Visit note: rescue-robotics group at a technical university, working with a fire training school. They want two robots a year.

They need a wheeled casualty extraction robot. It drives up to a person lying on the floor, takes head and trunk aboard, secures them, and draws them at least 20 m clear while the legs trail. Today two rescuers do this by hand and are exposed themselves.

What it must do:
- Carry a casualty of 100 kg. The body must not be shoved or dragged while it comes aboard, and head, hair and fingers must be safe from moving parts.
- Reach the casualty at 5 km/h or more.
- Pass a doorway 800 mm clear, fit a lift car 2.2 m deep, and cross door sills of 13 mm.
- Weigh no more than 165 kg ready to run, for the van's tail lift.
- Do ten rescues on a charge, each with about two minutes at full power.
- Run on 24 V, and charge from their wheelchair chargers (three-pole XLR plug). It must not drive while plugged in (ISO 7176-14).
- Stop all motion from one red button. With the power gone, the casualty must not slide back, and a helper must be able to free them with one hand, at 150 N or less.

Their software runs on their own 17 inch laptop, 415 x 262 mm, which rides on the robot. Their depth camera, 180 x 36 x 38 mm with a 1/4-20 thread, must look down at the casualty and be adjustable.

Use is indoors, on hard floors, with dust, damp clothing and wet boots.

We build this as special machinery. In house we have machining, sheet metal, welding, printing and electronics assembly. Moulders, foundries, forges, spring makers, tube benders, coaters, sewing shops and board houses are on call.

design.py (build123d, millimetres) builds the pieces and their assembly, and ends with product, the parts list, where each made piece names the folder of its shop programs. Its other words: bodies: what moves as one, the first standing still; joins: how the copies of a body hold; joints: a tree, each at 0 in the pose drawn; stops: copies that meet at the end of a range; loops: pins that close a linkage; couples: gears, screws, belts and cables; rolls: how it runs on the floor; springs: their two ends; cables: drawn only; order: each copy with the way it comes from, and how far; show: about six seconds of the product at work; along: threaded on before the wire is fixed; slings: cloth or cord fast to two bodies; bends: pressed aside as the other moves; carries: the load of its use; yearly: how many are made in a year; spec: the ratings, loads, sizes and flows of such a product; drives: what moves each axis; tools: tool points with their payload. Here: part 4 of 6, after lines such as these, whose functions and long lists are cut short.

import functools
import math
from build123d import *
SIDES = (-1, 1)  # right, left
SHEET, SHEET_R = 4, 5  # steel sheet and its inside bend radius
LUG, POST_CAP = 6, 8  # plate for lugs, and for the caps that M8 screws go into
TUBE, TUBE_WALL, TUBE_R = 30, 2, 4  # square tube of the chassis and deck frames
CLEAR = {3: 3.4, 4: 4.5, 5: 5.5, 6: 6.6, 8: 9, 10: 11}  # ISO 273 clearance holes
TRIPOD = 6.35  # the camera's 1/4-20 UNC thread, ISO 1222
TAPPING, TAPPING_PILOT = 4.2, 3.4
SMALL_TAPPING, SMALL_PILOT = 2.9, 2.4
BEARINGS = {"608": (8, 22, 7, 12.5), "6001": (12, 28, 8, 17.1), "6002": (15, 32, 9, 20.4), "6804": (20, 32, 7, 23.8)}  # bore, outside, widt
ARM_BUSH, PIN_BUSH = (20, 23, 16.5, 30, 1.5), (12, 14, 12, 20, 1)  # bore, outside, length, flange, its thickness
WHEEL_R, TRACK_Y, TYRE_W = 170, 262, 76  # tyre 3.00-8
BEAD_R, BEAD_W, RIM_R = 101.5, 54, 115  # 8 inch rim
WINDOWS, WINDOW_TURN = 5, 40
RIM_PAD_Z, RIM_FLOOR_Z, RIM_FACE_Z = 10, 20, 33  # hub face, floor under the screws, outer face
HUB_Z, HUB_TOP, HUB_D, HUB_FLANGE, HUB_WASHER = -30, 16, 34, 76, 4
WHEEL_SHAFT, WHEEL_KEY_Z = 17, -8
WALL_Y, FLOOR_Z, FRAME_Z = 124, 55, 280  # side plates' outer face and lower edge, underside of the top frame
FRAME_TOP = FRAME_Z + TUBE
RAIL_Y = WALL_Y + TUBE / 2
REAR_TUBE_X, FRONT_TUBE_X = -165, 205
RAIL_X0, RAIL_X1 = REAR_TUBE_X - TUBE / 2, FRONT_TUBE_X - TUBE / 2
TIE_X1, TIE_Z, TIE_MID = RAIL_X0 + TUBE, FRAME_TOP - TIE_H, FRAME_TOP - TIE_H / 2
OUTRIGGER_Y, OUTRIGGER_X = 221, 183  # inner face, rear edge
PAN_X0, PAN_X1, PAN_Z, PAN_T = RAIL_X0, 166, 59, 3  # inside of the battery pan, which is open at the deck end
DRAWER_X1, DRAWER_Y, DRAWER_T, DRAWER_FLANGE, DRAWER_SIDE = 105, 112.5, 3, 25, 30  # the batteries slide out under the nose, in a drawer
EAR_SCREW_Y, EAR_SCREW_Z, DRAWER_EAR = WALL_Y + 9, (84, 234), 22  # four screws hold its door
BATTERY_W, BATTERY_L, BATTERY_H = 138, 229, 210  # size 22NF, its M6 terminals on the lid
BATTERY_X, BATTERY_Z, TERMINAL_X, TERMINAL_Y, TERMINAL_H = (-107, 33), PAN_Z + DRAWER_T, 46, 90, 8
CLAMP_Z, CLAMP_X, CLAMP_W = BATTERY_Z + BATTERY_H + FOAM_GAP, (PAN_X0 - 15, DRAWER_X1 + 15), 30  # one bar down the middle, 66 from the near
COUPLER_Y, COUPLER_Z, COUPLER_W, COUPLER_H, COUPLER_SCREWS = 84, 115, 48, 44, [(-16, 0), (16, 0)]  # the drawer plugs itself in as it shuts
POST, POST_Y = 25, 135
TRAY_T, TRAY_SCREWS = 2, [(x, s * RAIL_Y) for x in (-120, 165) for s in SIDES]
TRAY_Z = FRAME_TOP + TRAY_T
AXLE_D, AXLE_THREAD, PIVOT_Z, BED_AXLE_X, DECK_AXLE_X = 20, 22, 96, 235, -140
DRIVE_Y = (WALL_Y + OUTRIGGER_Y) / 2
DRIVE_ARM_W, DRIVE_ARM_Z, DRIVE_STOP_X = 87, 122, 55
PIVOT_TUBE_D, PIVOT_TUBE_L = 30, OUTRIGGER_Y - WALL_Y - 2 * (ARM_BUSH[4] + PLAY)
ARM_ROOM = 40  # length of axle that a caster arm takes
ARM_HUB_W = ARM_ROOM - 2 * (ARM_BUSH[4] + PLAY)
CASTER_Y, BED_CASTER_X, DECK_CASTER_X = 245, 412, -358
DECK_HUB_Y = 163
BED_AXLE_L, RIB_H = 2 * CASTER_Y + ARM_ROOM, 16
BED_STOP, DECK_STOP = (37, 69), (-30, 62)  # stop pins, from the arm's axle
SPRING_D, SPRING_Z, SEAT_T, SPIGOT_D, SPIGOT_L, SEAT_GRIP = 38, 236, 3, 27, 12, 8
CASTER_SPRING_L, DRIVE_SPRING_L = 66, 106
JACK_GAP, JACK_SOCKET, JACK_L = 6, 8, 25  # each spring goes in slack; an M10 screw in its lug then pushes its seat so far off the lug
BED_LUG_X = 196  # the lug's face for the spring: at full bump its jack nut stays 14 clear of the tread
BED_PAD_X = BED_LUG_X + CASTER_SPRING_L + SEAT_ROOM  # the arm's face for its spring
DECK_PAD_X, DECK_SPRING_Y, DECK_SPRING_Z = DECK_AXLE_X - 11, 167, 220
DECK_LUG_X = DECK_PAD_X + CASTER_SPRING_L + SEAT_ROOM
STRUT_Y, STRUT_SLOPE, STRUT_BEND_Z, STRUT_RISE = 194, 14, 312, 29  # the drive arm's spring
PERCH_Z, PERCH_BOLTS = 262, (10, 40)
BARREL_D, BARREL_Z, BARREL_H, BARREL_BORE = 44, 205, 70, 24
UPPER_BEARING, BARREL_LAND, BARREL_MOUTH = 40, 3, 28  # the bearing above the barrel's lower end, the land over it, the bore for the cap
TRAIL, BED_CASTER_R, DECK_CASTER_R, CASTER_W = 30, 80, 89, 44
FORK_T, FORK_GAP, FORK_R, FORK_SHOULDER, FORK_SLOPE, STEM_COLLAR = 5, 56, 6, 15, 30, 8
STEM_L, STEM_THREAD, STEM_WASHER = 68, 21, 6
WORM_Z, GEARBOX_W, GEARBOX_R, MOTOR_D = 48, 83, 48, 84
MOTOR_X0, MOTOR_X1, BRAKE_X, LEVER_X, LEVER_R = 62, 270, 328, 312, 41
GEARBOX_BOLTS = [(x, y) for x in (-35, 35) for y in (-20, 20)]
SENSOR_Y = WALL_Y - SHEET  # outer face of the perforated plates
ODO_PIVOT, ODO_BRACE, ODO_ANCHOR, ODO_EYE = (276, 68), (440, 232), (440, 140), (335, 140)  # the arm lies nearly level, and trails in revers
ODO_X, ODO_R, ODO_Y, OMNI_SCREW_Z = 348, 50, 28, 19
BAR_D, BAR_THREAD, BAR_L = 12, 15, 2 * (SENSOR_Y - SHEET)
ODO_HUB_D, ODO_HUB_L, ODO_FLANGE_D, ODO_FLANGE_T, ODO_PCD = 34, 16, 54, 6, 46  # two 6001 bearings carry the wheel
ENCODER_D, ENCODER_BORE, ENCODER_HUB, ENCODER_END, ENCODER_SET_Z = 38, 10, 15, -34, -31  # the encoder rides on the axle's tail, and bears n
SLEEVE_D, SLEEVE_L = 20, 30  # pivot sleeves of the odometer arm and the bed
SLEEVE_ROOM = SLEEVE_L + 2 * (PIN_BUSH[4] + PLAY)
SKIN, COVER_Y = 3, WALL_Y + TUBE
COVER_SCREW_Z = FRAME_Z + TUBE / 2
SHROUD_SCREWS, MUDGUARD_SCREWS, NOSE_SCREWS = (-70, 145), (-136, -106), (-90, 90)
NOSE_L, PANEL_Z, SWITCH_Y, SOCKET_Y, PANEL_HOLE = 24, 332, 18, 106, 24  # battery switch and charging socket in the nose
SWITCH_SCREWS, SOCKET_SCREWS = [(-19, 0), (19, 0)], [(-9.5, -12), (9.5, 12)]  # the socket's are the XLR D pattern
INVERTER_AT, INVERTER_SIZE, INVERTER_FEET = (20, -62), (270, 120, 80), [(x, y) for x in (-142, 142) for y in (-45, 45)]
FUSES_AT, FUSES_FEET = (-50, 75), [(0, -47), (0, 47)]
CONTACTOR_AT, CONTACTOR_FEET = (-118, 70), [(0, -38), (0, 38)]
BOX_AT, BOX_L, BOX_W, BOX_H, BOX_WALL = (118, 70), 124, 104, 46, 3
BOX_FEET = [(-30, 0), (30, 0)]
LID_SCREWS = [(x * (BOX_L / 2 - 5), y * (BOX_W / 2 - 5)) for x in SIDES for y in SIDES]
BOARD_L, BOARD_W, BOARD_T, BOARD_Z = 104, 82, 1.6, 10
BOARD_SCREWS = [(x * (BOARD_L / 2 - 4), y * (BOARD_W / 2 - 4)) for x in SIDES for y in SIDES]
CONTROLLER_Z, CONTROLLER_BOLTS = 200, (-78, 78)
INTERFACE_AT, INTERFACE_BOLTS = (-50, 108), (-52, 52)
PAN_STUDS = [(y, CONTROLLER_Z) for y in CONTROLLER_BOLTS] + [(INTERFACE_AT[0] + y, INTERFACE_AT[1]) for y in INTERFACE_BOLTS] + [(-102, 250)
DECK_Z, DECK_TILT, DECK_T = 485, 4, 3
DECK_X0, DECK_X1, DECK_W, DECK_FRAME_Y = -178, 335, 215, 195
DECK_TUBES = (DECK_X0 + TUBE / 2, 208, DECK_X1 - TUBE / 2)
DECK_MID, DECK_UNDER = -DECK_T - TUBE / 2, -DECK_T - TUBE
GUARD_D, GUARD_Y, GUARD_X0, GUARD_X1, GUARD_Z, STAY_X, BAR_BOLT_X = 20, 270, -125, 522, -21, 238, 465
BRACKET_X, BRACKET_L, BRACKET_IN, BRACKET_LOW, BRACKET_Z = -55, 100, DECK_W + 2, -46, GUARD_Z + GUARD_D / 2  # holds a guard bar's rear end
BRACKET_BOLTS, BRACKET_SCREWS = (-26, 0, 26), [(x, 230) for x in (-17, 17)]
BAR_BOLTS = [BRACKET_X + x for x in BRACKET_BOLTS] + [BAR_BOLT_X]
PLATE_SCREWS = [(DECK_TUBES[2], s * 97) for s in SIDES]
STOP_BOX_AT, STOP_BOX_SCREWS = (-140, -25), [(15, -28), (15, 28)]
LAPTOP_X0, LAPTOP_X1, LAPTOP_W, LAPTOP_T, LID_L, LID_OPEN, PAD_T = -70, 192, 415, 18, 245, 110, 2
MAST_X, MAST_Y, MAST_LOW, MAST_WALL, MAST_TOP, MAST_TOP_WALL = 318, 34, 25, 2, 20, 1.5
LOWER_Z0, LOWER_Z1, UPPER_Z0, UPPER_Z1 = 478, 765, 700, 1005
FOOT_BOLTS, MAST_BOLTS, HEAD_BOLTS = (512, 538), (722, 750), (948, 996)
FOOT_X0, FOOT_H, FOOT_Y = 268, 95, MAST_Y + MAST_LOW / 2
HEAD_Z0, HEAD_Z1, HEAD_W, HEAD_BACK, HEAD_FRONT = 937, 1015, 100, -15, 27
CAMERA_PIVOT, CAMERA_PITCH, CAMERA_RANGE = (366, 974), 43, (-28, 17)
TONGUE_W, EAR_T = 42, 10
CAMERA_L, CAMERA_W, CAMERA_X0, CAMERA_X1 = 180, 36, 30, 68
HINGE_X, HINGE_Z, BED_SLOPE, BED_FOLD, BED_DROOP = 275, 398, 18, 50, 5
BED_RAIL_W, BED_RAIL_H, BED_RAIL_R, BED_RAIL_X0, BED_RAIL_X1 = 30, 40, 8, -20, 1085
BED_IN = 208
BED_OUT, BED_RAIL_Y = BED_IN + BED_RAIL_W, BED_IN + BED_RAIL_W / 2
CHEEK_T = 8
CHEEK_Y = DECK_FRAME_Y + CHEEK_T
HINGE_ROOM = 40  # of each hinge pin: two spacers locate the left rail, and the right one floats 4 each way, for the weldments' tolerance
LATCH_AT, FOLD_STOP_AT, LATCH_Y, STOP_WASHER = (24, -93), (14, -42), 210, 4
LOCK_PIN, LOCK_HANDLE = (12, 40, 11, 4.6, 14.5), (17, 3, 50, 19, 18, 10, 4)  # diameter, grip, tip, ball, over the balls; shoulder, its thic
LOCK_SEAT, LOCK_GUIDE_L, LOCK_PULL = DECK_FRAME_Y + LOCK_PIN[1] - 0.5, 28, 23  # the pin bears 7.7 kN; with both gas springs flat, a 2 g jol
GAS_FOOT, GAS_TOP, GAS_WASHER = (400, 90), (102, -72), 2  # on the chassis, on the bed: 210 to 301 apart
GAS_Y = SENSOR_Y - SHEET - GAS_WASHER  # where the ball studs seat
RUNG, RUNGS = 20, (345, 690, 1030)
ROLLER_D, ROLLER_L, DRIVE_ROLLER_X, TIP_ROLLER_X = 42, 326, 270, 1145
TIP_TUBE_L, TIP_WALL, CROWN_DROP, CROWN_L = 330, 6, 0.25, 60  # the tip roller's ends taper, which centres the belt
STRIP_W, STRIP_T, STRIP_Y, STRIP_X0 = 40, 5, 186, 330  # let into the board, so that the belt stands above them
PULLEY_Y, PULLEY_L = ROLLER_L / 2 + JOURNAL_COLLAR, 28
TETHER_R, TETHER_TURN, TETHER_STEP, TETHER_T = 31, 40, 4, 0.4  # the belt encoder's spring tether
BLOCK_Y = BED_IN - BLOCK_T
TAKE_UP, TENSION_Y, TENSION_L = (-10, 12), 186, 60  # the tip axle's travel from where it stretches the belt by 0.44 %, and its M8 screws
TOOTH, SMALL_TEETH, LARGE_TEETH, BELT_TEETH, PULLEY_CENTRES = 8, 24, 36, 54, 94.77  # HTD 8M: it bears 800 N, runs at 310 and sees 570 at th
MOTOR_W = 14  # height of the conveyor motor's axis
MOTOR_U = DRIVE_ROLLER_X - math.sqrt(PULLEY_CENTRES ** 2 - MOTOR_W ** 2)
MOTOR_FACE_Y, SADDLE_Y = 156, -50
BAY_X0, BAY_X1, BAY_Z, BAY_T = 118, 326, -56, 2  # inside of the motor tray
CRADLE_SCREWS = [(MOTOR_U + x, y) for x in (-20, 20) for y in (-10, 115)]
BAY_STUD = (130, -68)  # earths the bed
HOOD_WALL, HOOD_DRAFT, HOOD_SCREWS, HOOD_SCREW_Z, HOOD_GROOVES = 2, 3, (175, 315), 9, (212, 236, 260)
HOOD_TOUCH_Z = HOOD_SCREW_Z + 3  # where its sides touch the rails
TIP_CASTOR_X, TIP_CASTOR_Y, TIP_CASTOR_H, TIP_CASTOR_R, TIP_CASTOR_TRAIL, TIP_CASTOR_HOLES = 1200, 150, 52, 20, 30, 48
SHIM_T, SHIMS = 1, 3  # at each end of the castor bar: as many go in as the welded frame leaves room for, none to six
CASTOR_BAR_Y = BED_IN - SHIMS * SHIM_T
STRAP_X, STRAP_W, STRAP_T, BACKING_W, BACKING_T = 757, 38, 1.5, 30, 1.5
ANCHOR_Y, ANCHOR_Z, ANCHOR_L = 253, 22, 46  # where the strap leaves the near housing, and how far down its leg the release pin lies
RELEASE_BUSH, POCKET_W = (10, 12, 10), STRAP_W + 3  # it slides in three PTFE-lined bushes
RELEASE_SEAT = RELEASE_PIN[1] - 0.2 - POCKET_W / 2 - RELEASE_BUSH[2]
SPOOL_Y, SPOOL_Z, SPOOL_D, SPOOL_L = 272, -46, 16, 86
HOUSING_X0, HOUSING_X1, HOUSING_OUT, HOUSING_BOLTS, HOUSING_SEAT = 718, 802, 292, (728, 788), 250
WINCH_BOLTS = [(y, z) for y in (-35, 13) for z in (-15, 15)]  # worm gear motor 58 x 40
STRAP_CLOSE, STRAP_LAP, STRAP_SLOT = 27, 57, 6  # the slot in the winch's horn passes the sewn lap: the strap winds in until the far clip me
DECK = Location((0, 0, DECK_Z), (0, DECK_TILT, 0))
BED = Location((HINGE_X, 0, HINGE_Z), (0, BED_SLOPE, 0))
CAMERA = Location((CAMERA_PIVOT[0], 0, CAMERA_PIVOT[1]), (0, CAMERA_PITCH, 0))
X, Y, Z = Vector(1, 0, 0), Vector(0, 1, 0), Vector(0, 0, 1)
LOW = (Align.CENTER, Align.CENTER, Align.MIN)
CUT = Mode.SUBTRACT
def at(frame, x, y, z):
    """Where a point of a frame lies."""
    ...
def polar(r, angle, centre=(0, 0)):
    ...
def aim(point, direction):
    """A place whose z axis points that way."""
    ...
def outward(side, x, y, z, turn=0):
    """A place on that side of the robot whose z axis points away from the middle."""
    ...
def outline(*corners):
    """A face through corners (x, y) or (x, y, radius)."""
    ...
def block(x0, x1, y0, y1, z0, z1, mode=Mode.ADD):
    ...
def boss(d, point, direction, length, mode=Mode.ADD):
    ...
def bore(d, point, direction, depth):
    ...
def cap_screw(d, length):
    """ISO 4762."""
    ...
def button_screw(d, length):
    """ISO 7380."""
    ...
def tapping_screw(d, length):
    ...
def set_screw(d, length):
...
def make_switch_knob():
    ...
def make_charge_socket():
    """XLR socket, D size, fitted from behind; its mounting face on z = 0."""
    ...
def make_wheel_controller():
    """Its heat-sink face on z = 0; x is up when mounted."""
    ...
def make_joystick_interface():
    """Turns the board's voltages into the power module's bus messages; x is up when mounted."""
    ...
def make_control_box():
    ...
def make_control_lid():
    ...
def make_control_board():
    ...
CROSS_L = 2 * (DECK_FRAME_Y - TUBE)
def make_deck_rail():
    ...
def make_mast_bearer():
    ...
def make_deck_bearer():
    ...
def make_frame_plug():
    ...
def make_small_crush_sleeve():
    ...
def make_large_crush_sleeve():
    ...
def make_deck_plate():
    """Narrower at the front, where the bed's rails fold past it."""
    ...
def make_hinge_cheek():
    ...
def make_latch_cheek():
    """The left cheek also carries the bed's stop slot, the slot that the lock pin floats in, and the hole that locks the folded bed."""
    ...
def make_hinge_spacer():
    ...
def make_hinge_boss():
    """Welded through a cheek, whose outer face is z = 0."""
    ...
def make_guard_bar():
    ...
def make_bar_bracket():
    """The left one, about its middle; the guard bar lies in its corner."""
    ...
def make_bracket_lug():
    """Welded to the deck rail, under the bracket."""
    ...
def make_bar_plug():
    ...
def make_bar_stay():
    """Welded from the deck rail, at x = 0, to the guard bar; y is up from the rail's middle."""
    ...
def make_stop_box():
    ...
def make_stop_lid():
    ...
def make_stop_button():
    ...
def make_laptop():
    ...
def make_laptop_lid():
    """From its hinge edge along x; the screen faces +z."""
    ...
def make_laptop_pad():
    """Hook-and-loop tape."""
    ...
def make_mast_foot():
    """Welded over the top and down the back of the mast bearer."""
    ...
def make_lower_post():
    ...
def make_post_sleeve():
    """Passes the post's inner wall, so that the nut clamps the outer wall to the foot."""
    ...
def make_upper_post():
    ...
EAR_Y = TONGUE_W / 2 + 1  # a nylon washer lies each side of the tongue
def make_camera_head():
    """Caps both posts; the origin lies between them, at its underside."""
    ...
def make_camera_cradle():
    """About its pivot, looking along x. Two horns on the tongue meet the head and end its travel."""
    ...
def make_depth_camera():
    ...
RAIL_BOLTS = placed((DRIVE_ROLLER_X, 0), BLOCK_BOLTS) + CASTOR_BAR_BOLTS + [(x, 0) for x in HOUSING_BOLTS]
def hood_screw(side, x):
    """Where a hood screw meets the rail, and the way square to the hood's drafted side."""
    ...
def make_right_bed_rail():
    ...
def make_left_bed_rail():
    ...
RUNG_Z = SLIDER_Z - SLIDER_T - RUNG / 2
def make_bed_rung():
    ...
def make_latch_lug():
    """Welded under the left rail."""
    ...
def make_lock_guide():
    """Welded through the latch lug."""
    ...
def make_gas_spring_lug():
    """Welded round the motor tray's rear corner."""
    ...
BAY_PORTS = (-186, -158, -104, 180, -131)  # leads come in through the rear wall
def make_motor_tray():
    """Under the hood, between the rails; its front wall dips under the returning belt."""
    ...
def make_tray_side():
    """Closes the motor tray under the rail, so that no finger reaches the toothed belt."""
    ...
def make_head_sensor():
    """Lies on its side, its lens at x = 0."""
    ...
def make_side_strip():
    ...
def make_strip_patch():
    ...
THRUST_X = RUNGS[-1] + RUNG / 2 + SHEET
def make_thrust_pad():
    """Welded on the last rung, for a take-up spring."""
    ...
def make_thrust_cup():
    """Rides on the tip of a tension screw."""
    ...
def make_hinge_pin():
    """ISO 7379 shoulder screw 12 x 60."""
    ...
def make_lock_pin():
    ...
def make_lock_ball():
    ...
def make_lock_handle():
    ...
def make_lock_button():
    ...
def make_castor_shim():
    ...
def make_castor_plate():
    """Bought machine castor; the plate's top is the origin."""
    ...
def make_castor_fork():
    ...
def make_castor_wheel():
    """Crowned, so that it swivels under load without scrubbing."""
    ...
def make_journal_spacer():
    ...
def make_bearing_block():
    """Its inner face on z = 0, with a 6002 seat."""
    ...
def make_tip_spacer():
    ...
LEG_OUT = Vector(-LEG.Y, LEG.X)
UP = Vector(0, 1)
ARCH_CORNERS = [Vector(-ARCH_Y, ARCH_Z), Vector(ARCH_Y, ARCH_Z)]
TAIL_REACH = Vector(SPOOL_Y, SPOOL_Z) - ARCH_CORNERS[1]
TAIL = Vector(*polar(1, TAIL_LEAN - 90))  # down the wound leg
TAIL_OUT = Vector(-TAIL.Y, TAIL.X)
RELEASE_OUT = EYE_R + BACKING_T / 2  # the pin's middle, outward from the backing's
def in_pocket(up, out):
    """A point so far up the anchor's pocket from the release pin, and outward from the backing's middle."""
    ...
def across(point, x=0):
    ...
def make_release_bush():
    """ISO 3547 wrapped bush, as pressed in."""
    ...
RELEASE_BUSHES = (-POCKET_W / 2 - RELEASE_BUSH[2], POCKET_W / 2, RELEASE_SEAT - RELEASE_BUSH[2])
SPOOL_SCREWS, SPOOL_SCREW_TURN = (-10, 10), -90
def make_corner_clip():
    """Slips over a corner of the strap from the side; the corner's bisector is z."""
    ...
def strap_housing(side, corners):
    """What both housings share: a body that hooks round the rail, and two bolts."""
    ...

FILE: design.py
def make_anchor_housing():
    """The strap's eye lies in a pocket, on the release pin; the pocket's inner wall and its round lip hold the arch up."""
    x0, x1, half, wall = HOUSING_X0 - STRAP_X, HOUSING_X1 - STRAP_X, POCKET_W / 2, -BACKING_T / 2 - STRAP_T - 0.1
    (y, z), body, flange, top = in_pocket(0, RELEASE_OUT), HOUSING_OUT - 3, HOUSING_OUT + 3, 26
    with BuildPart() as housing:
        add(strap_housing(-1, [(228, top, 2), (flange, top, 2), (flange, top - 7, 1), (body, top - 9, 1), (body, -36, 8), (228, -36, 4)]))
        block(x0 - 5, x0, -BED_OUT - 2, -flange, top - 7, top)  # the flange runs round the uphill end
        for side in SIDES:  # cheeks beside the mouth
            with BuildSketch(Plane.YZ.offset(side * half)):
                add(outline((-ANCHOR_Y - 16, top), (-ANCHOR_Y - 10, top + 10, 3), (-ANCHOR_Y + 10, top + 10, 3), (-ANCHOR_Y + 13, top)))
            extrude(amount=side * 8)
        boss(34, (18, y, z), X, RELEASE_SEAT - 18)
        bore(RELEASE_BUSH[1], (x0, y, z), X, RELEASE_SEAT - x0)
        bore(16, (RELEASE_BUSHES[0], y, z), -X, 10)  # the pin's balls lock behind the far bush
        with BuildSketch(Plane.YZ):
            add(outline(in_pocket(-9, wall), (*in_pocket(ANCHOR_L - 2, wall), 6), in_pocket(ANCHOR_L + 12, wall - 14), in_pocket(ANCHOR_L + 14, 15), in_pocket(ANCHOR_L, 15), (5 - body, 0, 6), (5 - body, z - 9.5, 4)))
        extrude(amount=half, both=True, mode=CUT)
        block(HOUSING_BOLTS[0] - STRAP_X, HOUSING_BOLTS[1] - STRAP_X, -flange, 3 - body, -1, 5, CUT)  # slot between the bolts
    return housing.part


def make_winch_housing():
    x0, x1 = HOUSING_X0 - STRAP_X, HOUSING_X1 - STRAP_X
    with BuildPart() as housing:
        add(strap_housing(1, [(228, 62, 5), (262, 62, 8), (HOUSING_OUT + 3, 10, 20), (HOUSING_OUT + 3, -69, 6), (228, -69, 4)]))
        for end, x in zip(SIDES, (x0, x1)):  # the horn narrows toward the strap
            with BuildSketch(Plane.XZ):
                add(outline((x, 24), (x + end, 24), (x + end, 63), (end * 26, 63)))
            extrude(amount=-2 * HOUSING_OUT, mode=CUT)
        bore(36, (-STRAP_W / 2 - 1.5, SPOOL_Y, SPOOL_Z), X, STRAP_W + 3)  # room for the coil
        start = across(ARCH_CORNERS[1] + TAIL_OUT * (BACKING_T - STRAP_T) / 2)
        with Locations(Plane(start, X, across(TAIL))):
            Box(STRAP_W + 1, STRAP_SLOT, TAIL_REACH.length, align=LOW, mode=CUT)  # the strap's way
        block(-STRAP_W / 2 - 1.5, STRAP_W / 2 + 1.5, SPOOL_Y - 6, SPOOL_Y + 6, -70, SPOOL_Z, CUT)  # open below, for the tail's screws
        bore(SPOOL_D + 0.4, (x0, SPOOL_Y, SPOOL_Z), X, x1 - x0)
        bore(6, (x0 + 10, SPOOL_Y, SPOOL_Z), -Z, 30)  # for the set screw's key
        for y, z in WINCH_BOLTS:
            bore(CLEAR[4], (x0, SPOOL_Y + y, SPOOL_Z + z), X, 5)
            bore(8, (x0 + 5, SPOOL_Y + y, SPOOL_Z + z), X, x1 - x0)
    return housing.part


SPOOL_X0 = HOUSING_X0 + 2
SPOOL_SET_Z, SPOOL_BORE_L = 8, 16


def make_spool():
    """Along z, from the motor's end; the set screw lies on +x."""
    with BuildPart() as spool:
        Cylinder(SPOOL_D / 2, SPOOL_L, align=LOW)
        chamfer(spool.edges().filter_by(GeomType.CIRCLE), 0.5)
        bore(8, (0, 0, 0), Z, SPOOL_BORE_L)
        bore(4, (0, 0, SPOOL_SET_Z), X, SPOOL_D)
        for x in SPOOL_SCREWS:
            bore(3, (*polar(-SPOOL_D, SPOOL_SCREW_TURN + 90), STRAP_X + x - SPOOL_X0), (*polar(1, SPOOL_SCREW_TURN + 90), 0), 2 * SPOOL_D)
    return spool.part


def make_strap_gearbox():
    """Worm gear motor 58 x 40: its mounting face on z = 0, the can toward -x."""
    with BuildPart() as case:
        block(-40, 18, -20, 20, -33, 0)
        fillet(case.edges().filter_by(Axis.Z), 3)
        with BuildSketch(Plane.XY.offset(-2)):
            with Locations((-11, 0)):
                RectangleRounded(58, 40, 3)
                RectangleRounded(57.2, 39.2, 2.6, mode=CUT)
        extrude(amount=-0.4, mode=CUT)
        boss(13, (0, 0, 0), Z, 1)
        bore(8.1, (0, 0, 1), -Z, 34)
        for x, y in WINCH_BOLTS:
            bore(4, (x, y, 0), -Z, 6)
    return case.part


def make_strap_motor():
    with BuildPart() as can:
        boss(31.5, (-40, 0, -16.5), -X, 52)
        fillet(can.faces().sort_by(Axis.X)[0].edges(), 1.5)
    return can.part


def make_strap_encoder():
    """Two Hall sensors under a cap on the motor's tail."""
    with BuildPart() as cap:
        boss(31, (-92, 0, -16.5), -X, 12)
        fillet(cap.faces().sort_by(Axis.X)[0].edges(), 2)
    return cap.part


def make_strap_motor_shaft():
    with BuildPart() as shaft:
        boss(8, (0, 0, -33), Z, 48)
        chamfer(shaft.edges().filter_by(GeomType.CIRCLE), 0.4)
        block(3, 5, -4, 4, 3, 15, CUT)
    return shaft.part


# ---------------------------------------------------------------- places

def beside(side, y, thickness):
    """For a plate that is drawn from y = 0 up, and lies from y outward on that side."""
    return Pos(0, side * (y + thickness / 2) - thickness / 2, 0)


def crosswise(x, half, z):
    """For a tube that is drawn along x, and lies across the robot."""
    return Location((x, -half, z), (0, 0, 90))


def both_ends(middle, length):
    """Places at the two ends of a hub that lies along y, looking out."""
    return [aim(Vector(middle) + Y * end * length / 2, end * Y) for end in SIDES]


def on(place, points, z=0, down=False):
    """Places for screws at points of a piece's xy plane; they go in from above, or from below."""
    return [place * Location((x, y, z), (180 * down, 0, 0)) for x, y in points]


WORLD = Location()
FLIP = Rot(180, 0, 0)
WHEELS = [outward(s, 0, TRACK_Y, WHEEL_R, -s * WINDOW_TURN) for s in SIDES]
SHAFTS = [wheel * Pos(0, 0, DRIVE_Y - TRACK_Y) for wheel in WHEELS]
GEARBOXES = [Pos(0, s * DRIVE_Y, WHEEL_R) for s in SIDES]
MOTORS = [Plane((0, s * DRIVE_Y, WHEEL_R + WORM_Z), Z, X).location for s in SIDES]
AXLE_ENDS = [outward(s, x, length / 2, PIVOT_Z) for x, length in ((BED_AXLE_X, BED_AXLE_L), (DECK_AXLE_X, 2 * DECK_HUB_Y + ARM_ROOM)) for s in SIDES]

# The six arms, right before left: drive, bed side, deck side. Hub, its width, and the spring from the arm to the chassis.
ARM_NAMES = [f"{side} {kind} arm" for kind in ("drive", "bed-side", "deck-side") for side in ("right", "left")]
ARM_HUBS = [(Vector(x, s * y, PIVOT_Z), w) for x, y, w in ((BED_AXLE_X, DRIVE_Y, PIVOT_TUBE_L), (BED_AXLE_X, CASTER_Y, ARM_HUB_W), (DECK_AXLE_X, DECK_HUB_Y, ARM_HUB_W)) for s in SIDES]
ARM_SPRINGS = [(Vector(x, s * y, z), direction, length) for x, y, z, direction, length in (
    (STRUT_FOOT.X, STRUT_Y, STRUT_FOOT.Z, STRUT_WAY, DRIVE_SPRING_L), (BED_PAD_X, CASTER_Y, SPRING_Z, -X, CASTER_SPRING_L), (DECK_PAD_X, DECK_SPRING_Y, DECK_SPRING_Z, X, CASTER_SPRING_L)) for s in SIDES]
SEATS = [aim(foot, d) for foot, d, _ in ARM_SPRINGS] + [aim(foot + d * (length + 2 * SEAT_T), -d) for foot, d, length in ARM_SPRINGS]

CASTER_NAMES = [name[:-3] + "caster" for name in ARM_NAMES[2:]]
CASTERS = [(x, s, r) for x, r in ((BED_CASTER_X, BED_CASTER_R), (DECK_CASTER_X, DECK_CASTER_R)) for s in SIDES]
STEMS = [Pos(x, s * CASTER_Y, BARREL_Z) for x, s, _ in CASTERS]
STEM_BEARINGS = [stem * Pos(0, 0, z) for stem in STEMS for z in (0, UPPER_BEARING)]
CASTER_AXLES = [outward(s, x - TRAIL, CASTER_Y, r) for x, s, r in CASTERS]
CASTER_BEARINGS = [axle * turn * Pos(0, 0, CASTER_W / 2 - BEARINGS["608"][2]) for axle in CASTER_AXLES for turn in (WORLD, FLIP)]

ODO_BARS = (ODO_PIVOT, ODO_BRACE, ODO_ANCHOR)
ODOMETER = outward(1, ODO_X, -SHEET / 2, ODO_R, 180)
ENCODER = ODOMETER * Pos(0, 0, -ODO_FLANGE_T)
ODO_SPRING = Vector(ODO_ANCHOR[0] - BAR_D / 2, 0, ODO_ANCHOR[1])

INVERTER, FUSES, CONTACTOR, BOX = (Pos(*p, TRAY_Z) for p in (INVERTER_AT, FUSES_AT, CONTACTOR_AT, BOX_AT))
CONTROLLER = Plane((PAN_X1 + PAN_T, 0, CONTROLLER_Z), Z, X).location
NOSE_X = REAR_TUBE_X - TUBE / 2
SWITCH, CHARGE_SOCKET = (Plane((NOSE_X - NOSE_L + SKIN, y, PANEL_Z), Y, X).location for y in (SWITCH_Y, SOCKET_Y))
STUDS = [Plane((PAN_X1 + PAN_T, y, z), -Y, X).location for y, z in PAN_STUDS] + [BED * Location((*BAY_STUD, BAY_Z), (0, 0, -90))]  # on the sheet's near face
CLAMP_SCREWS = [(x, 0) for x in CLAMP_X]
CLINCH_NUTS = on(BED, CRADLE_SCREWS, BAY_Z + SHEET) + on(WORLD, CLAMP_SCREWS, CLAMP_Z - DRAWER_T, True)
COUPLERS = [Plane((x, COUPLER_Y, COUPLER_Z), Y, face).location for x, face in ((DRAWER_X1 + DRAWER_T, X), (PAN_X1, -X))]
BATTERY_LUGS = [Location((x, TERMINAL_Y, TERMINAL_Z), (0, 0, turn)) for x, turn in zip(TERMINALS, LUG_TURNS)]
BOOTS = [place * Pos(0, 0, -TERMINAL_H) for place in [Location((x, -TERMINAL_Y, TERMINAL_Z), (0, 0, 90 * s)) for x, s in zip(TERMINALS, SIDES)] + BATTERY_LUGS]
STOP_BOX = DECK * Pos(*STOP_BOX_AT)
FRAME_PLUGS = [DECK * Plane((x, s * (DECK_FRAME_Y - TUBE / 2), DECK_MID), Y, end * X).location for s in SIDES for x, end in zip((DECK_X0, DECK_X1), SIDES)]
BRACKETS = [DECK * Location((BRACKET_X, 0, 0), (0, 0, 180 * (s < 0))) for s in SIDES]
PIVOT_Y = EAR_Y + EAR_T

SLEEVES = [Vector(ODO_PIVOT[0], 0, ODO_PIVOT[1])] + [Vector(HINGE_X, s * (CHEEK_Y + HINGE_ROOM / 2), HINGE_Z) for s in SIDES]
GLANDS = [BED * aim((BAY_X0 - BAY_T, y, 0), -X) for y in BAY_PORTS]
FOLD_STOP = BED * outward(1, FOLD_STOP_AT[0], LATCH_Y, FOLD_STOP_AT[1])
LOCK = BED * outward(1, LATCH_AT[0], LOCK_SEAT, LATCH_AT[1])
GAS_ENDS = [(at(BED, GAS_TOP[0], s * GAS_Y, GAS_TOP[1]), Vector(GAS_FOOT[0], s * GAS_Y, GAS_FOOT[1])) for s in SIDES]
GAS_WAY, GAS_SPAN = (GAS_ENDS[0][1] - GAS_ENDS[0][0]).normalized(), (GAS_ENDS[0][1] - GAS_ENDS[0][0]).length
GAS_TOPS, GAS_FEET = ([Plane(ends[k], GAS_WAY, -s * Y).location for s, ends in zip(SIDES, GAS_ENDS)] for k in range(2))
BELT_TURN = math.degrees(math.asin(MOTOR_W / PULLEY_CENTRES))
JOURNALS = [BED * outward(s, DRIVE_ROLLER_X, ROLLER_L / 2, 0, s * BELT_TURN) for s in SIDES]
BLOCKS = [BED * outward(s, DRIVE_ROLLER_X, BLOCK_Y, 0) for s in SIDES]
MOTOR = BED * outward(1, MOTOR_U, MOTOR_FACE_Y, MOTOR_W)
MOTOR_PULLEY = BED * outward(1, MOTOR_U, PULLEY_Y, MOTOR_W, BELT_TURN)
TIP_BEARINGS = [BED * outward(s, TIP_ROLLER_X, TIP_TUBE_L / 2 - BEARINGS["6804"][2], 0) for s in SIDES]
STRIP_SCREWS = [(x, s * STRIP_Y) for s in SIDES for x in RUNGS]
HOOD_SEAT = HOOD_WALL * polar(1, HOOD_DRAFT)[0] + (HOOD_TOUCH_Z - HOOD_SCREW_Z) * polar(1, HOOD_DRAFT)[1]
HOOD_POINTS = [hood_screw(s, x) for s in SIDES for x in HOOD_SCREWS]
SHIM_Y = [s * (CASTOR_BAR_Y + (k + 0.5) * SHIM_T) for k in range(SHIMS) for s in SIDES]
TIP_CASTORS = [Pos(TIP_CASTOR_X, s * TIP_CASTOR_Y, TIP_CASTOR_H) for s in SIDES]

STRAP = BED * Pos(STRAP_X, 0, 0)
SPOOL = BED * Plane((SPOOL_X0, SPOOL_Y, SPOOL_Z), -Z, X).location
WINCH = BED * Plane((HOUSING_X0, SPOOL_Y, SPOOL_Z), Y, X).location
RELEASE = STRAP * Plane((RELEASE_SEAT, *in_pocket(0, RELEASE_OUT)), Y, X).location
TAIL_SCREW_WAY = Vector(0, *polar(1, SPOOL_SCREW_TURN))
CLIPS = [STRAP * Plane(across(corner), X, across(out + UP)).location for corner, out in zip(ARCH_CORNERS, (LEG_OUT, TAIL_OUT))]

if __name__ == "__main__":
    side_plate, top_rail, outrigger, short_lug, long_lug, strut_lug = make_side_plate(), make_top_rail(), make_outrigger(), make_short_lug(), make_long_lug(), make_strut_lug()
    deck_axle, axle_rib, drawer_lug, rear_post, front_post, post_cap = make_deck_axle(), make_axle_rib(), make_drawer_lug(), make_rear_post(), make_front_post(), make_post_cap()
    drive_arm, pivot_tube, perch, seat, drive_spring, bed_spring, deck_spring, bed_arm = make_drive_arm(), make_pivot_tube(), make_spring_perch(), make_spring_seat(), make_drive_spring(), make_bed_spring(), make_deck_spring(), make_bed_arm()
    gearbox, output_shaft, stator, armature, brake, lever = make_gearbox(), make_output_shaft(), make_wheel_stator(), make_wheel_armature(), make_wheel_brake(), make_freewheel_lever()
    tyre, rim, rim_ring, wheel_hub, hub_cap = make_tyre(), make_rim(), make_rim_ring(), make_wheel_hub(), make_hub_cap()
    bed_fork, deck_fork, stem, stem_spacer, barrel_cap, wheel_spacer, fork_spacer = make_bed_fork(), make_deck_fork(), make_caster_stem(), make_stem_spacer(), make_barrel_cap(), make_wheel_spacer(), make_fork_spacer()
    bed_hub, deck_hub, bed_tyre, deck_tyre = caster_hub(BED_CASTER_R), caster_hub(DECK_CASTER_R), caster_tyre(BED_CASTER_R), caster_tyre(DECK_CASTER_R)
    sensor_plate, sensor_bar, pivot_sleeve, odometer_spacer, battery, lug = make_sensor_plate(), make_sensor_bar(), make_pivot_sleeve(), make_odometer_spacer(), make_battery(), make_battery_lug()
    deck_rail, deck_bearer, guard_bar, bar_plug, bar_stay, pad, lower_post, upper_post = make_deck_rail(), make_deck_bearer(), make_guard_bar(), make_bar_plug(), make_bar_stay(), make_laptop_pad(), make_lower_post(), make_upper_post()
    rung, side_strip, hinge_pin, castor_plate, castor_fork, castor_wheel, grommet = make_bed_rung(), make_side_strip(), make_hinge_pin(), make_castor_plate(), make_castor_fork(), make_castor_wheel(), make_grommet()
    journal_spacer, bearing_block, thrust_pad, patch, tip_spacer, clip = make_journal_spacer(), make_bearing_block(), make_thrust_pad(), make_strip_patch(), make_tip_spacer(), make_corner_clip()
    stem_washer, small_sleeve, large_sleeve, tray_side = make_stem_washer(), make_small_crush_sleeve(), make_large_crush_sleeve(), make_tray_side()
    frame_plug, mast_foot, post_sleeve, gland, gland_nut, earth_lug = make_frame_plug(), make_mast_foot(), make_post_sleeve(), make_gland(), make_gland_nut(), make_earth_lug()
    jack_seat, hinge_boss, hinge_spacer, boot, bar_bracket, bracket_lug = make_jack_seat(), make_hinge_boss(), make_hinge_spacer(), make_terminal_boot(), make_bar_bracket(), make_bracket_lug()
    gas_lug, gas_stud, gas_tube, gas_rod, shim, thrust_cup, head_sensor, release_bush = make_gas_spring_lug(), make_gas_stud(), make_gas_tube(), make_gas_rod(), make_castor_shim(), make_thrust_cup(), make_head_sensor(), make_release_bush()
    lock_ball = make_lock_ball()

    assembly = Compound(children=[
        WORLD * make_battery_pan(),  # Battery pan-1
        *[beside(s, WALL_Y - SHEET, SHEET) * side_plate for s in SIDES],  # Side plate
        *[Pos(RAIL_X0, s * RAIL_Y, COVER_SCREW_Z) * top_rail for s in SIDES],  # Top rail
        crosswise(REAR_TUBE_X, WALL_Y, TIE_MID) * make_rear_tube(),  # Rear tube-1
        crosswise(FRONT_TUBE_X, OUTRIGGER_Y, COVER_SCREW_Z) * make_front_tube(),  # Front tube-1
        *[beside(s, OUTRIGGER_Y, SHEET) * outrigger for s in SIDES],  # Outrigger
        *[Plane((BED_LUG_X - LUG, s * CASTER_Y, SPRING_Z), s * Y, X).location * short_lug for s in SIDES],  # Short lug
        *[Plane((DECK_LUG_X + LUG, s * DECK_SPRING_Y, DECK_SPRING_Z), s * Y, -X).location * long_lug for s in SIDES],  # Long lug
        *[Pos(0, s * STRUT_Y, 0) * strut_lug for s in SIDES],  # Strut lug
        *[outward(s, DECK_AXLE_X, WALL_Y, PIVOT_Z) * deck_axle for s in SIDES],  # Deck-side axle
        *[Plane((DECK_AXLE_X, s * WALL_Y, RIB_Z), s * Y, s * X).location * axle_rib for s in SIDES],  # Axle rib
        *[Plane((PAN_X0, s * EAR_SCREW_Y, z), Y, X).location * drawer_lug for s in SIDES for z in EAR_SCREW_Z],  # Drawer lug
        *[Pos(post_top(0).X, s * POST_Y, FRAME_TOP) * rear_post for s in SIDES],  # Rear post
        *[Pos(post_top(1).X, s * POST_Y, FRAME_TOP) * front_post for s in SIDES],  # Front post
        *[DECK * Pos(x, s * POST_Y, DECK_UNDER - POST_CAP) * post_cap for x in DECK_TUBES[:2] for s in SIDES],  # Post cap
        *[place * frame_plug for place in FRAME_PLUGS],  # Frame plug
        *[place * clinch_nut() for place in CLINCH_NUTS],  # Clinch nut
        *[place * Pos(0, 0, -t) * clinch_stud(12) for place, t in zip(STUDS, [PAN_T] * len(PAN_STUDS) + [BAY_T])],  # Stud
        *[place * earth_lug for place in STUDS[-2:]],  # Earth lug
        *[place * Pos(0, 0, t) * lock_nut(5) for place, t in zip(STUDS, (2, 2, 2, 2, 0.8, 0.8))],  # Stud nut
        aim((BED_AXLE_X, 0, PIVOT_Z), Y) * make_bed_axle(),  # Bed-side axle-1
        *[end * ring(10.5, 30, 2.5) for end in AXLE_ENDS],  # Axle washer
        *[end * Pos(0, 0, 2.5) * button_screw(10, 20) for end in AXLE_ENDS],  # Axle screw

        *[Pos(hub) * drive_arm for hub, _ in ARM_HUBS[:2]],  # Drive arm
        *[aim(hub - Y * w / 2, Y) * pivot_tube for hub, w in ARM_HUBS[:2]],  # Pivot tube
        *[Pos(hub) * bed_arm for hub, _ in ARM_HUBS[2:4]],  # Bed-side arm
        Pos(ARM_HUBS[4][0]) * make_right_deck_arm(),  # Right deck-side arm-1
        Pos(ARM_HUBS[5][0]) * make_left_deck_arm(),  # Left deck-side arm-1
        *[end * flanged_bush(*ARM_BUSH) for hub, w in ARM_HUBS for end in both_ends(hub, w)],  # Arm bush
        *[outward(s, DRIVE_STOP_X, DRIVE_Y - DRIVE_ARM_W / 2, PIVOT_Z) * FLIP * cap_screw(8, 16) for s in SIDES],  # Stop screw
        *[outward(s, DRIVE_STOP_X, DRIVE_Y - DRIVE_ARM_W / 2 + SHEET, PIVOT_Z) * lock_nut(8) for s in SIDES],  # Stop nut
        *[outward(s, BED_AXLE_X + BED_STOP[0], OUTRIGGER_Y, PIVOT_Z + BED_STOP[1]) * dowel(40) for s in SIDES],  # Short stop pin
        *[outward(s, DECK_AXLE_X + DECK_STOP[0], WALL_Y - SHEET, PIVOT_Z + DECK_STOP[1]) * dowel(60) for s in SIDES],  # Long stop pin
        *[Pos(0, s * STRUT_Y, 0) * perch for s in SIDES],  # Spring perch
        *[Pos(x, s * STRUT_Y, PERCH_Z + LUG) * cap_screw(8, 16) for s in SIDES for x in PERCH_BOLTS],  # Perch screw
        *[place * seat for place in SEATS[:6]],  # Spring seat
        *[place * Pos(0, 0, SEAT_GRIP) * cap_screw(6, 16) for place in SEATS[:6]],  # Seat screw
        *[place * jack_seat for place in SEATS[6:]],  # Jack seat
        *[place * Pos(0, 0, JACK_SOCKET - JACK_L) * FLIP * set_screw(10, JACK_L) for place in SEATS[6:]],  # Jack screw
        *[place * Pos(0, 0, -JACK_GAP - LUG) * FLIP * thin_nut(10, 16) for place in SEATS[6:]],  # Jack nut
        *[place * Pos(0, 0, SEAT_T) * drive_spring for place in SEATS[:2]],  # Drive spring
        *[place * Pos(0, 0, SEAT_T) * bed_spring for place in SEATS[2:4]],  # Bed-side spring
        *[place * Pos(0, 0, SEAT_T) * deck_spring for place in SEATS[4:6]],  # Deck-side spring

        *[place * gearbox for place in GEARBOXES],  # Wheel gearbox
        *[place * output_shaft for place in SHAFTS],  # Output shaft
        *[place * stator for place in MOTORS],  # Wheel stator
        *[place * armature for place in MOTORS],  # Wheel armature
        *[place * brake for place in MOTORS],  # Wheel brake
        *[place * aim((LEVER_R, 0, LEVER_X), X) * lever for place in MOTORS],  # Freewheel lever
        *[p * cap_screw(8, 16) for place in GEARBOXES for p in on(place, GEARBOX_BOLTS, -GEARBOX_R - SHEET, True)],  # Gearbox screw
        *[place * key_plane(WHEEL_SHAFT, WHEEL_KEY_Z).location * make_key() for place in WHEELS],  # Wheel key
        *[place * wheel_hub for place in WHEELS],  # Wheel hub
        *[place * Pos(0, 0, HUB_TOP) * ring(8.4, 23, HUB_WASHER) for place in WHEELS],  # Hub washer
        *[place * Pos(0, 0, HUB_TOP + HUB_WASHER) * button_screw(8, 20) for place in WHEELS],  # Hub screw
        *[place * rim for place in WHEELS],  # Rim
        *[place * tyre for place in WHEELS],  # Tyre
        *[place * Pos(0, 0, -BEAD_W / 2 - SHEET) * rim_ring for place in WHEELS],  # Rim ring
        *[p * button_screw(6, 16) for place in WHEELS for p in on(place, RING_SCREWS, -BEAD_W / 2 - SHEET, True)],  # Ring screw
        *[p * button_screw(8, 20) for place in WHEELS for p in on(place, WHEEL_SCREWS, RIM_FLOOR_Z)],  # Wheel screw
        *[place * Pos(0, 0, RIM_FACE_Z) * hub_cap for place in WHEELS],  # Hub cap

        *[place * Pos(0, 0, -STEM_COLLAR) * bed_fork for place in STEMS[:2]],  # Bed-side fork
        *[place * Pos(0, 0, -STEM_COLLAR) * deck_fork for place in STEMS[2:]],  # Deck-side fork
        *[place * stem for place in STEMS],  # Caster stem
        *[place * inner_ring("6001") for place in STEM_BEARINGS],  # Stem bearing inner
        *[place * outer_ring("6001") for place in STEM_BEARINGS],  # Stem bearing outer
        *[place * Pos(0, 0, BEARINGS["6001"][2]) * stem_spacer for place in STEMS],  # Stem spacer
        *[place * Pos(0, 0, UPPER_BEARING + BEARINGS["6001"][2]) * stem_washer for place in STEMS],  # Stem washer
        *[place * Pos(0, 0, UPPER_BEARING + BEARINGS["6001"][2] + STEM_WASHER) * lock_nut(10) for place in STEMS],  # Stem nut
        *[place * Pos(0, 0, BARREL_H) * barrel_cap for place in STEMS],  # Barrel cap
        *[place * bed_hub for place in CASTER_AXLES[:2]],  # Bed-side caster hub
        *[place * deck_hub for place in CASTER_AXLES[2:]],  # Deck-side caster hub
        *[place * bed_tyre for place in CASTER_AXLES[:2]],  # Bed-side caster tyre
        *[place * deck_tyre for place in CASTER_AXLES[2:]],  # Deck-side caster tyre
        *[place * inner_ring("608") for place in CASTER_BEARINGS],  # Caster bearing inner
        *[place * outer_ring("608") for place in CASTER_BEARINGS],  # Caster bearing outer
        *[place * Pos(0, 0, BEARINGS["608"][2] - CASTER_W / 2) * wheel_spacer for place in CASTER_AXLES],  # Wheel spacer
        *[place * Pos(0, 0, BEARINGS["608"][2]) * fork_spacer for place in CASTER_BEARINGS],  # Fork spacer
        *[place * Pos(0, 0, FORK_GAP / 2 + FORK_T) * button_screw(8, 80) for place in CASTER_AXLES],  # Caster axle
        *[place * FLIP * Pos(0, 0, FORK_GAP / 2 + FORK_T) * lock_nut(8) for place in CASTER_AXLES],  # Caster nut

        *[beside(s, SENSOR_Y - SHEET, SHEET) * sensor_plate for s in SIDES],  # Sensor plate
        *[aim((x, 0, z), Y) * sensor_bar for x, z in ODO_BARS],  # Sensor bar
        *[outward(s, x, SENSOR_Y, z) * button_screw(6, 16) for s in SIDES for x, z in ODO_BARS],  # Sensor bar screw
        *[outward(s, ODO_PIVOT[0], SLEEVE_ROOM / 2, ODO_PIVOT[1]) * odometer_spacer for s in SIDES],  # Odometer spacer
        WORLD * make_odometer_arm(),  # Odometer arm-1
        *[aim(middle - Y * SLEEVE_L / 2, Y) * pivot_sleeve for middle in SLEEVES],  # Pivot sleeve
        *[end * flanged_bush(*PIN_BUSH) for middle in SLEEVES for end in both_ends(middle, SLEEVE_L)],  # Pivot bush
        aim(ODO_SPRING, -X) * make_odometer_spring(),  # Odometer spring-1
        ODOMETER * make_odometer_hub(),  # Odometer hub-1
        *[p * button_screw(3, 10) for p in on(ODOMETER, ODO_HUB_SCREWS, SHEET)],  # Odometer hub screw
        *[ODOMETER * Pos(0, 0, z) * inner_ring("6001") for z in ODO_BEARINGS],  # Odometer bearing inner
        *[ODOMETER * Pos(0, 0, z) * outer_ring("6001") for z in ODO_BEARINGS],  # Odometer bearing outer
        ODOMETER * make_odometer_axle(),  # Odometer axle-1
        ENCODER * make_floor_encoder(),  # Floor encoder-1
        ENCODER * make_floor_encoder_tether(),  # Floor encoder tether-1
        ENCODER * make_floor_encoder_hub(),  # Floor encoder hub-1
        ENCODER * aim((ODO_AXLE_D[0] / 2 + 5, 0, ENCODER_SET_Z), X) * set_screw(3, 5),  # Floor encoder set screw-1
        *[p * button_screw(3, 6) for p in on(ENCODER, ENCODER_SCREWS, -TETHER_T, True)],  # Floor encoder screw
        ODOMETER * Pos(0, 0, OMNI_Z) * make_omni_wheel(),  # Omni wheel-1
        ODOMETER * aim((ODO_AXLE_D[-1] / 2 + 6, 0, OMNI_Z + OMNI_SCREW_Z), X) * set_screw(4, 6),  # Omni wheel screw-1

        WORLD * make_battery_drawer(),  # Battery drawer-1
        *[aim((PAN_X0 - DRAWER_T, s * EAR_SCREW_Y, z), -X) * button_screw(6, 10) for s in SIDES for z in EAR_SCREW_Z],  # Drawer screw
        COUPLERS[0] * make_drawer_socket(),  # Drawer socket-1
        COUPLERS[1] * make_drawer_plug(),  # Drawer plug-1
        *[p * button_screw(5, 10) for place, t in zip(COUPLERS, (DRAWER_T, PAN_T)) for p in on(place, COUPLER_SCREWS, -t, True)],  # Connector screw
        *[Location((x, 0, BATTERY_Z), (0, 0, 180 * k)) * battery for k, x in enumerate(BATTERY_X)],  # Battery
        Pos(sum(BATTERY_X) / 2, -TERMINAL_Y, TERMINAL_Z) * make_cut_out(),  # Battery cut-out-1
        *[place * lug for place in BATTERY_LUGS],  # Battery lug
        *[Pos(x, s * TERMINAL_Y, TERMINAL_Z + 2) * cap_screw(6, 12) for s in SIDES for x in TERMINALS],  # Terminal screw
        *[place * boot for place in BOOTS],  # Terminal boot
        Pos(sum(BATTERY_X) / 2, 0, BATTERY_Z + BATTERY_H) * make_battery_pad(),  # Battery pad-1
        Pos(0, 0, CLAMP_Z) * make_battery_clamp(),  # Battery clamp-1
        *[p * button_screw(6, 16) for p in on(WORLD, CLAMP_SCREWS, CLAMP_Z + LUG)],  # Clamp screw
        Pos(0, 0, FRAME_TOP) * make_electrics_tray(),  # Electrics tray-1
        *[p * tapping_screw(TAPPING, 9.5) for p in on(WORLD, TRAY_SCREWS, TRAY_Z)],  # Tray screw
        INVERTER * make_inverter(),  # Inverter-1
        FUSES * make_fuse_block(),  # Fuse block-1
        CONTACTOR * make_contactor(),  # Contactor-1
        *[p * tapping_screw(TAPPING, 9.5) for p in on(WORLD, TRAY_FEET, TRAY_Z + 2) + on(BOX, BOX_FEET, BOX_WALL)],  # Module screw
        BOX * make_control_box(),  # Control box-1
        BOX * Pos(0, 0, BOARD_Z) * make_control_board(),  # Control board-1
        *[p * tapping_screw(SMALL_TAPPING, 9.5) for p in on(BOX, BOARD_SCREWS, BOARD_Z + BOARD_T)],  # Board screw
        BOX * Pos(0, 0, BOX_H) * make_control_lid(),  # Control lid-1
        *[p * tapping_screw(SMALL_TAPPING, 9.5) for p in on(BOX, LID_SCREWS, BOX_H + BOX_WALL)],  # Lid screw
        CONTROLLER * make_wheel_controller(),  # Wheel controller-1
        Plane((PAN_X1 + PAN_T, *INTERFACE_AT), Z, X).location * make_joystick_interface(),  # Joystick interface-1
        WORLD * make_right_shroud(),  # Right shroud-1
        WORLD * make_left_shroud(),  # Left shroud-1
        WORLD * make_right_mudguard(),  # Right mudguard-1
        WORLD * make_left_mudguard(),  # Left mudguard-1
        *[outward(s, x, COVER_Y + SKIN, COVER_SCREW_Z) * tapping_screw(TAPPING, 13) for s in SIDES for x in SHROUD_SCREWS + MUDGUARD_SCREWS],  # Shroud screw
        Pos(NOSE_X, 0, 0) * make_nose_cover(),  # Nose cover-1
        *[aim((NOSE_X - SKIN, y, TIE_MID), -X) * tapping_screw(TAPPING, 13) for y in NOSE_SCREWS],  # Nose screw
        SWITCH * make_battery_switch(),  # Battery switch-1
        SWITCH * make_switch_knob(),  # Battery switch knob-1
        *[p * button_screw(4, 10) for p in on(SWITCH, SWITCH_SCREWS, -SKIN, True)],  # Switch screw
        CHARGE_SOCKET * make_charge_socket(),  # Charge socket-1
        *[p * button_screw(3, 8) for p in on(CHARGE_SOCKET, SOCKET_SCREWS, -SKIN, True)],  # Socket screw

        *[DECK * Pos(DECK_X0, s * (DECK_FRAME_Y - TUBE / 2), DECK_MID) * deck_rail for s in SIDES],  # Deck rail
        *[DECK * crosswise(x, CROSS_L / 2, DECK_MID) * deck_bearer for x in DECK_TUBES[:2]],  # Deck bearer
        DECK * crosswise(DECK_TUBES[2], CROSS_L / 2, DECK_MID) * make_mast_bearer(),  # Mast bearer-1
        *[DECK * Pos(x, s * POST_Y, DECK_UNDER) * large_sleeve for x in DECK_TUBES[:2] for s in SIDES],  # Large crush sleeve
        DECK * beside(-1, DECK_FRAME_Y, CHEEK_T) * make_hinge_cheek(),  # Hinge cheek-1
        DECK * beside(1, DECK_FRAME_Y, CHEEK_T) * make_latch_cheek(),  # Latch cheek-1
        *[outward(s, HINGE_X, CHEEK_Y, HINGE_Z) * hinge_boss for s in SIDES],  # Hinge boss
        DECK * make_deck_plate(),  # Deck plate-1
        *[DECK * Pos(x, s * POST_Y, 0) * button_screw(8, 45) for x in DECK_TUBES[:2] for s in SIDES],  # Deck screw
        *[p * tapping_screw(TAPPING, 13) for p in on(DECK, PLATE_SCREWS)],  # Plate screw
        *[DECK * Pos(GUARD_X0, s * GUARD_Y, GUARD_Z) * guard_bar for s in SIDES],  # Guard bar
        *[DECK * aim((x, s * GUARD_Y, GUARD_Z), end * X) * bar_plug for s in SIDES for x, end in zip((GUARD_X0, GUARD_X1), SIDES)],  # Bar plug
        *[DECK * Plane((STAY_X, s * DECK_FRAME_Y, DECK_MID), s * Y, s * X).location * bar_stay for s in SIDES],  # Bar stay
        *[place * Pos(0, 0, BRACKET_Z - POST_CAP) * bracket_lug for place in BRACKETS],  # Bracket lug
        *[place * bar_bracket for place in BRACKETS],  # Bar bracket
        *[p * cap_screw(8, 12) for place in BRACKETS for p in on(place, BRACKET_SCREWS, BRACKET_Z + SHEET)],  # Bracket screw
        *[DECK * outward(s, x, GUARD_Y + GUARD_D / 2 + SHEET, GUARD_Z) * button_screw(5, 35) for s in SIDES for x in BAR_BOLTS[:-1]],  # Bar screw
        *[DECK * outward(s, BAR_BOLT_X, GUARD_Y + GUARD_D / 2, GUARD_Z) * button_screw(5, 30) for s in SIDES],  # Bar end screw
        *[DECK * outward(s, x, GUARD_Y - GUARD_D / 2, GUARD_Z) * FLIP * lock_nut(5) for s in SIDES for x in BAR_BOLTS],  # Bar nut
        STOP_BOX * make_stop_box(),  # Stop box-1
        STOP_BOX * make_stop_lid(),  # Stop box lid-1
        STOP_BOX * make_stop_button(),  # Stop button-1
        *[p * cap_screw(4, 10) for p in on(STOP_BOX, STOP_BOX_SCREWS, -DECK_T, True)],  # Stop box screw
        *[DECK * Pos((LAPTOP_X0 + LAPTOP_X1) / 2, s * LAPTOP_W / 3, 0) * pad for s in SIDES],  # Laptop pad
        DECK * Pos(LAPTOP_X1, 0, PAD_T) * make_laptop(),  # Laptop-1
        DECK * Location((LAPTOP_X1, 0, PAD_T + LAPTOP_T), (0, LID_OPEN - 180, 0)) * make_laptop_lid(),  # Laptop lid-1

        *[DECK * beside(s, FOOT_Y, SHEET) * mast_foot for s in SIDES],  # Mast foot
        *[outward(s, MAST_X, FOOT_Y + SHEET, z) * button_screw(6, 40) for s in SIDES for z in FOOT_BOLTS],  # Foot screw
        *[outward(s, MAST_X, FOOT_Y - MAST_LOW, z) * FLIP * lock_nut(6) for s in SIDES for z in FOOT_BOLTS],  # Foot nut
        *[outward(s, MAST_X, FOOT_Y - MAST_LOW, z) * post_sleeve for s in SIDES for z in FOOT_BOLTS],  # Post sleeve
        *[Pos(MAST_X, s * MAST_Y, LOWER_Z0) * Rot(0, 0, 180 * (s < 0)) * lower_post for s in SIDES],  # Lower post
        *[Pos(MAST_X, s * MAST_Y, UPPER_Z0) * upper_post for s in SIDES],  # Upper post
        *[outward(s, MAST_X, FOOT_Y, z) * button_screw(5, 35) for s in SIDES for z in MAST_BOLTS],  # Post screw
        *[outward(s, MAST_X, FOOT_Y - MAST_LOW, z) * FLIP * lock_nut(5) for s in SIDES for z in MAST_BOLTS],  # Post nut
        Pos(MAST_X, 0, HEAD_Z0) * make_camera_head(),  # Camera head-1
        *[outward(-1, MAST_X, HEAD_W / 2, z) * cap_screw(5, 110) for z in HEAD_BOLTS],  # Head screw
        *[outward(1, MAST_X, HEAD_W / 2, z) * lock_nut(5) for z in HEAD_BOLTS],  # Head nut
        *[outward(s, CAMERA_PIVOT[0], TONGUE_W / 2, CAMERA_PIVOT[1]) * ring(5.3, 10, 1) for s in SIDES],  # Friction washer
        outward(-1, CAMERA_PIVOT[0], PIVOT_Y, CAMERA_PIVOT[1]) * cap_screw(5, 75),  # Pitch screw-1
        outward(1, CAMERA_PIVOT[0], PIVOT_Y, CAMERA_PIVOT[1]) * lock_nut(5),  # Pitch nut-1
        CAMERA * make_camera_cradle(),  # Camera cradle-1
        CAMERA * make_depth_camera(),  # Depth camera-1
        CAMERA * outward(1, (CAMERA_X0 + CAMERA_X1) / 2, (CAMERA_W + 9) / 2, 0) * button_screw(TRIPOD, 11),  # Camera screw-1

        BED * Pos(BED_RAIL_X0, -BED_RAIL_Y, 0) * make_right_bed_rail(),  # Right bed rail-1
        BED * Pos(BED_RAIL_X0, BED_RAIL_Y, 0) * make_left_bed_rail(),  # Left bed rail-1
        *[BED * outward(s, x, BED_IN, z) * small_sleeve for s in SIDES for x, z in RAIL_BOLTS],  # Small crush sleeve
        *[BED * crosswise(x, BED_IN, RUNG_Z) * rung for x in RUNGS],  # Bed rung
        *[BED * aim((THRUST_X - SHEET, s * TENSION_Y, 0), X) * thrust_pad for s in SIDES],  # Thrust pad
        BED * make_motor_tray(),  # Motor tray-1
        *[BED * beside(s, BED_IN - BAY_T, BAY_T) * tray_side for s in SIDES],  # Tray side
        BED * Pos(0, LATCH_Y, 0) * make_latch_lug(),  # Latch lug-1
        BED * outward(1, LATCH_AT[0], LOCK_SEAT - LOCK_GUIDE_L, LATCH_AT[1]) * make_lock_guide(),  # Lock guide-1
        FOLD_STOP * FLIP * ring(10.5, 28, STOP_WASHER),  # Fold stop washer-1
        FOLD_STOP * FLIP * Pos(0, 0, STOP_WASHER) * cap_screw(10, 25),  # Fold stop screw-1
        FOLD_STOP * Pos(0, 0, CHEEK_T) * lock_nut(10),  # Fold stop nut-1
        LOCK * make_lock_pin(),  # Lock pin-1
        *[LOCK * Pos(p) * lock_ball for p in locked_balls(LOCK_PIN)],  # Lock ball
        LOCK * make_lock_handle(),  # Lock handle-1
        LOCK * make_lock_button(),  # Lock button-1
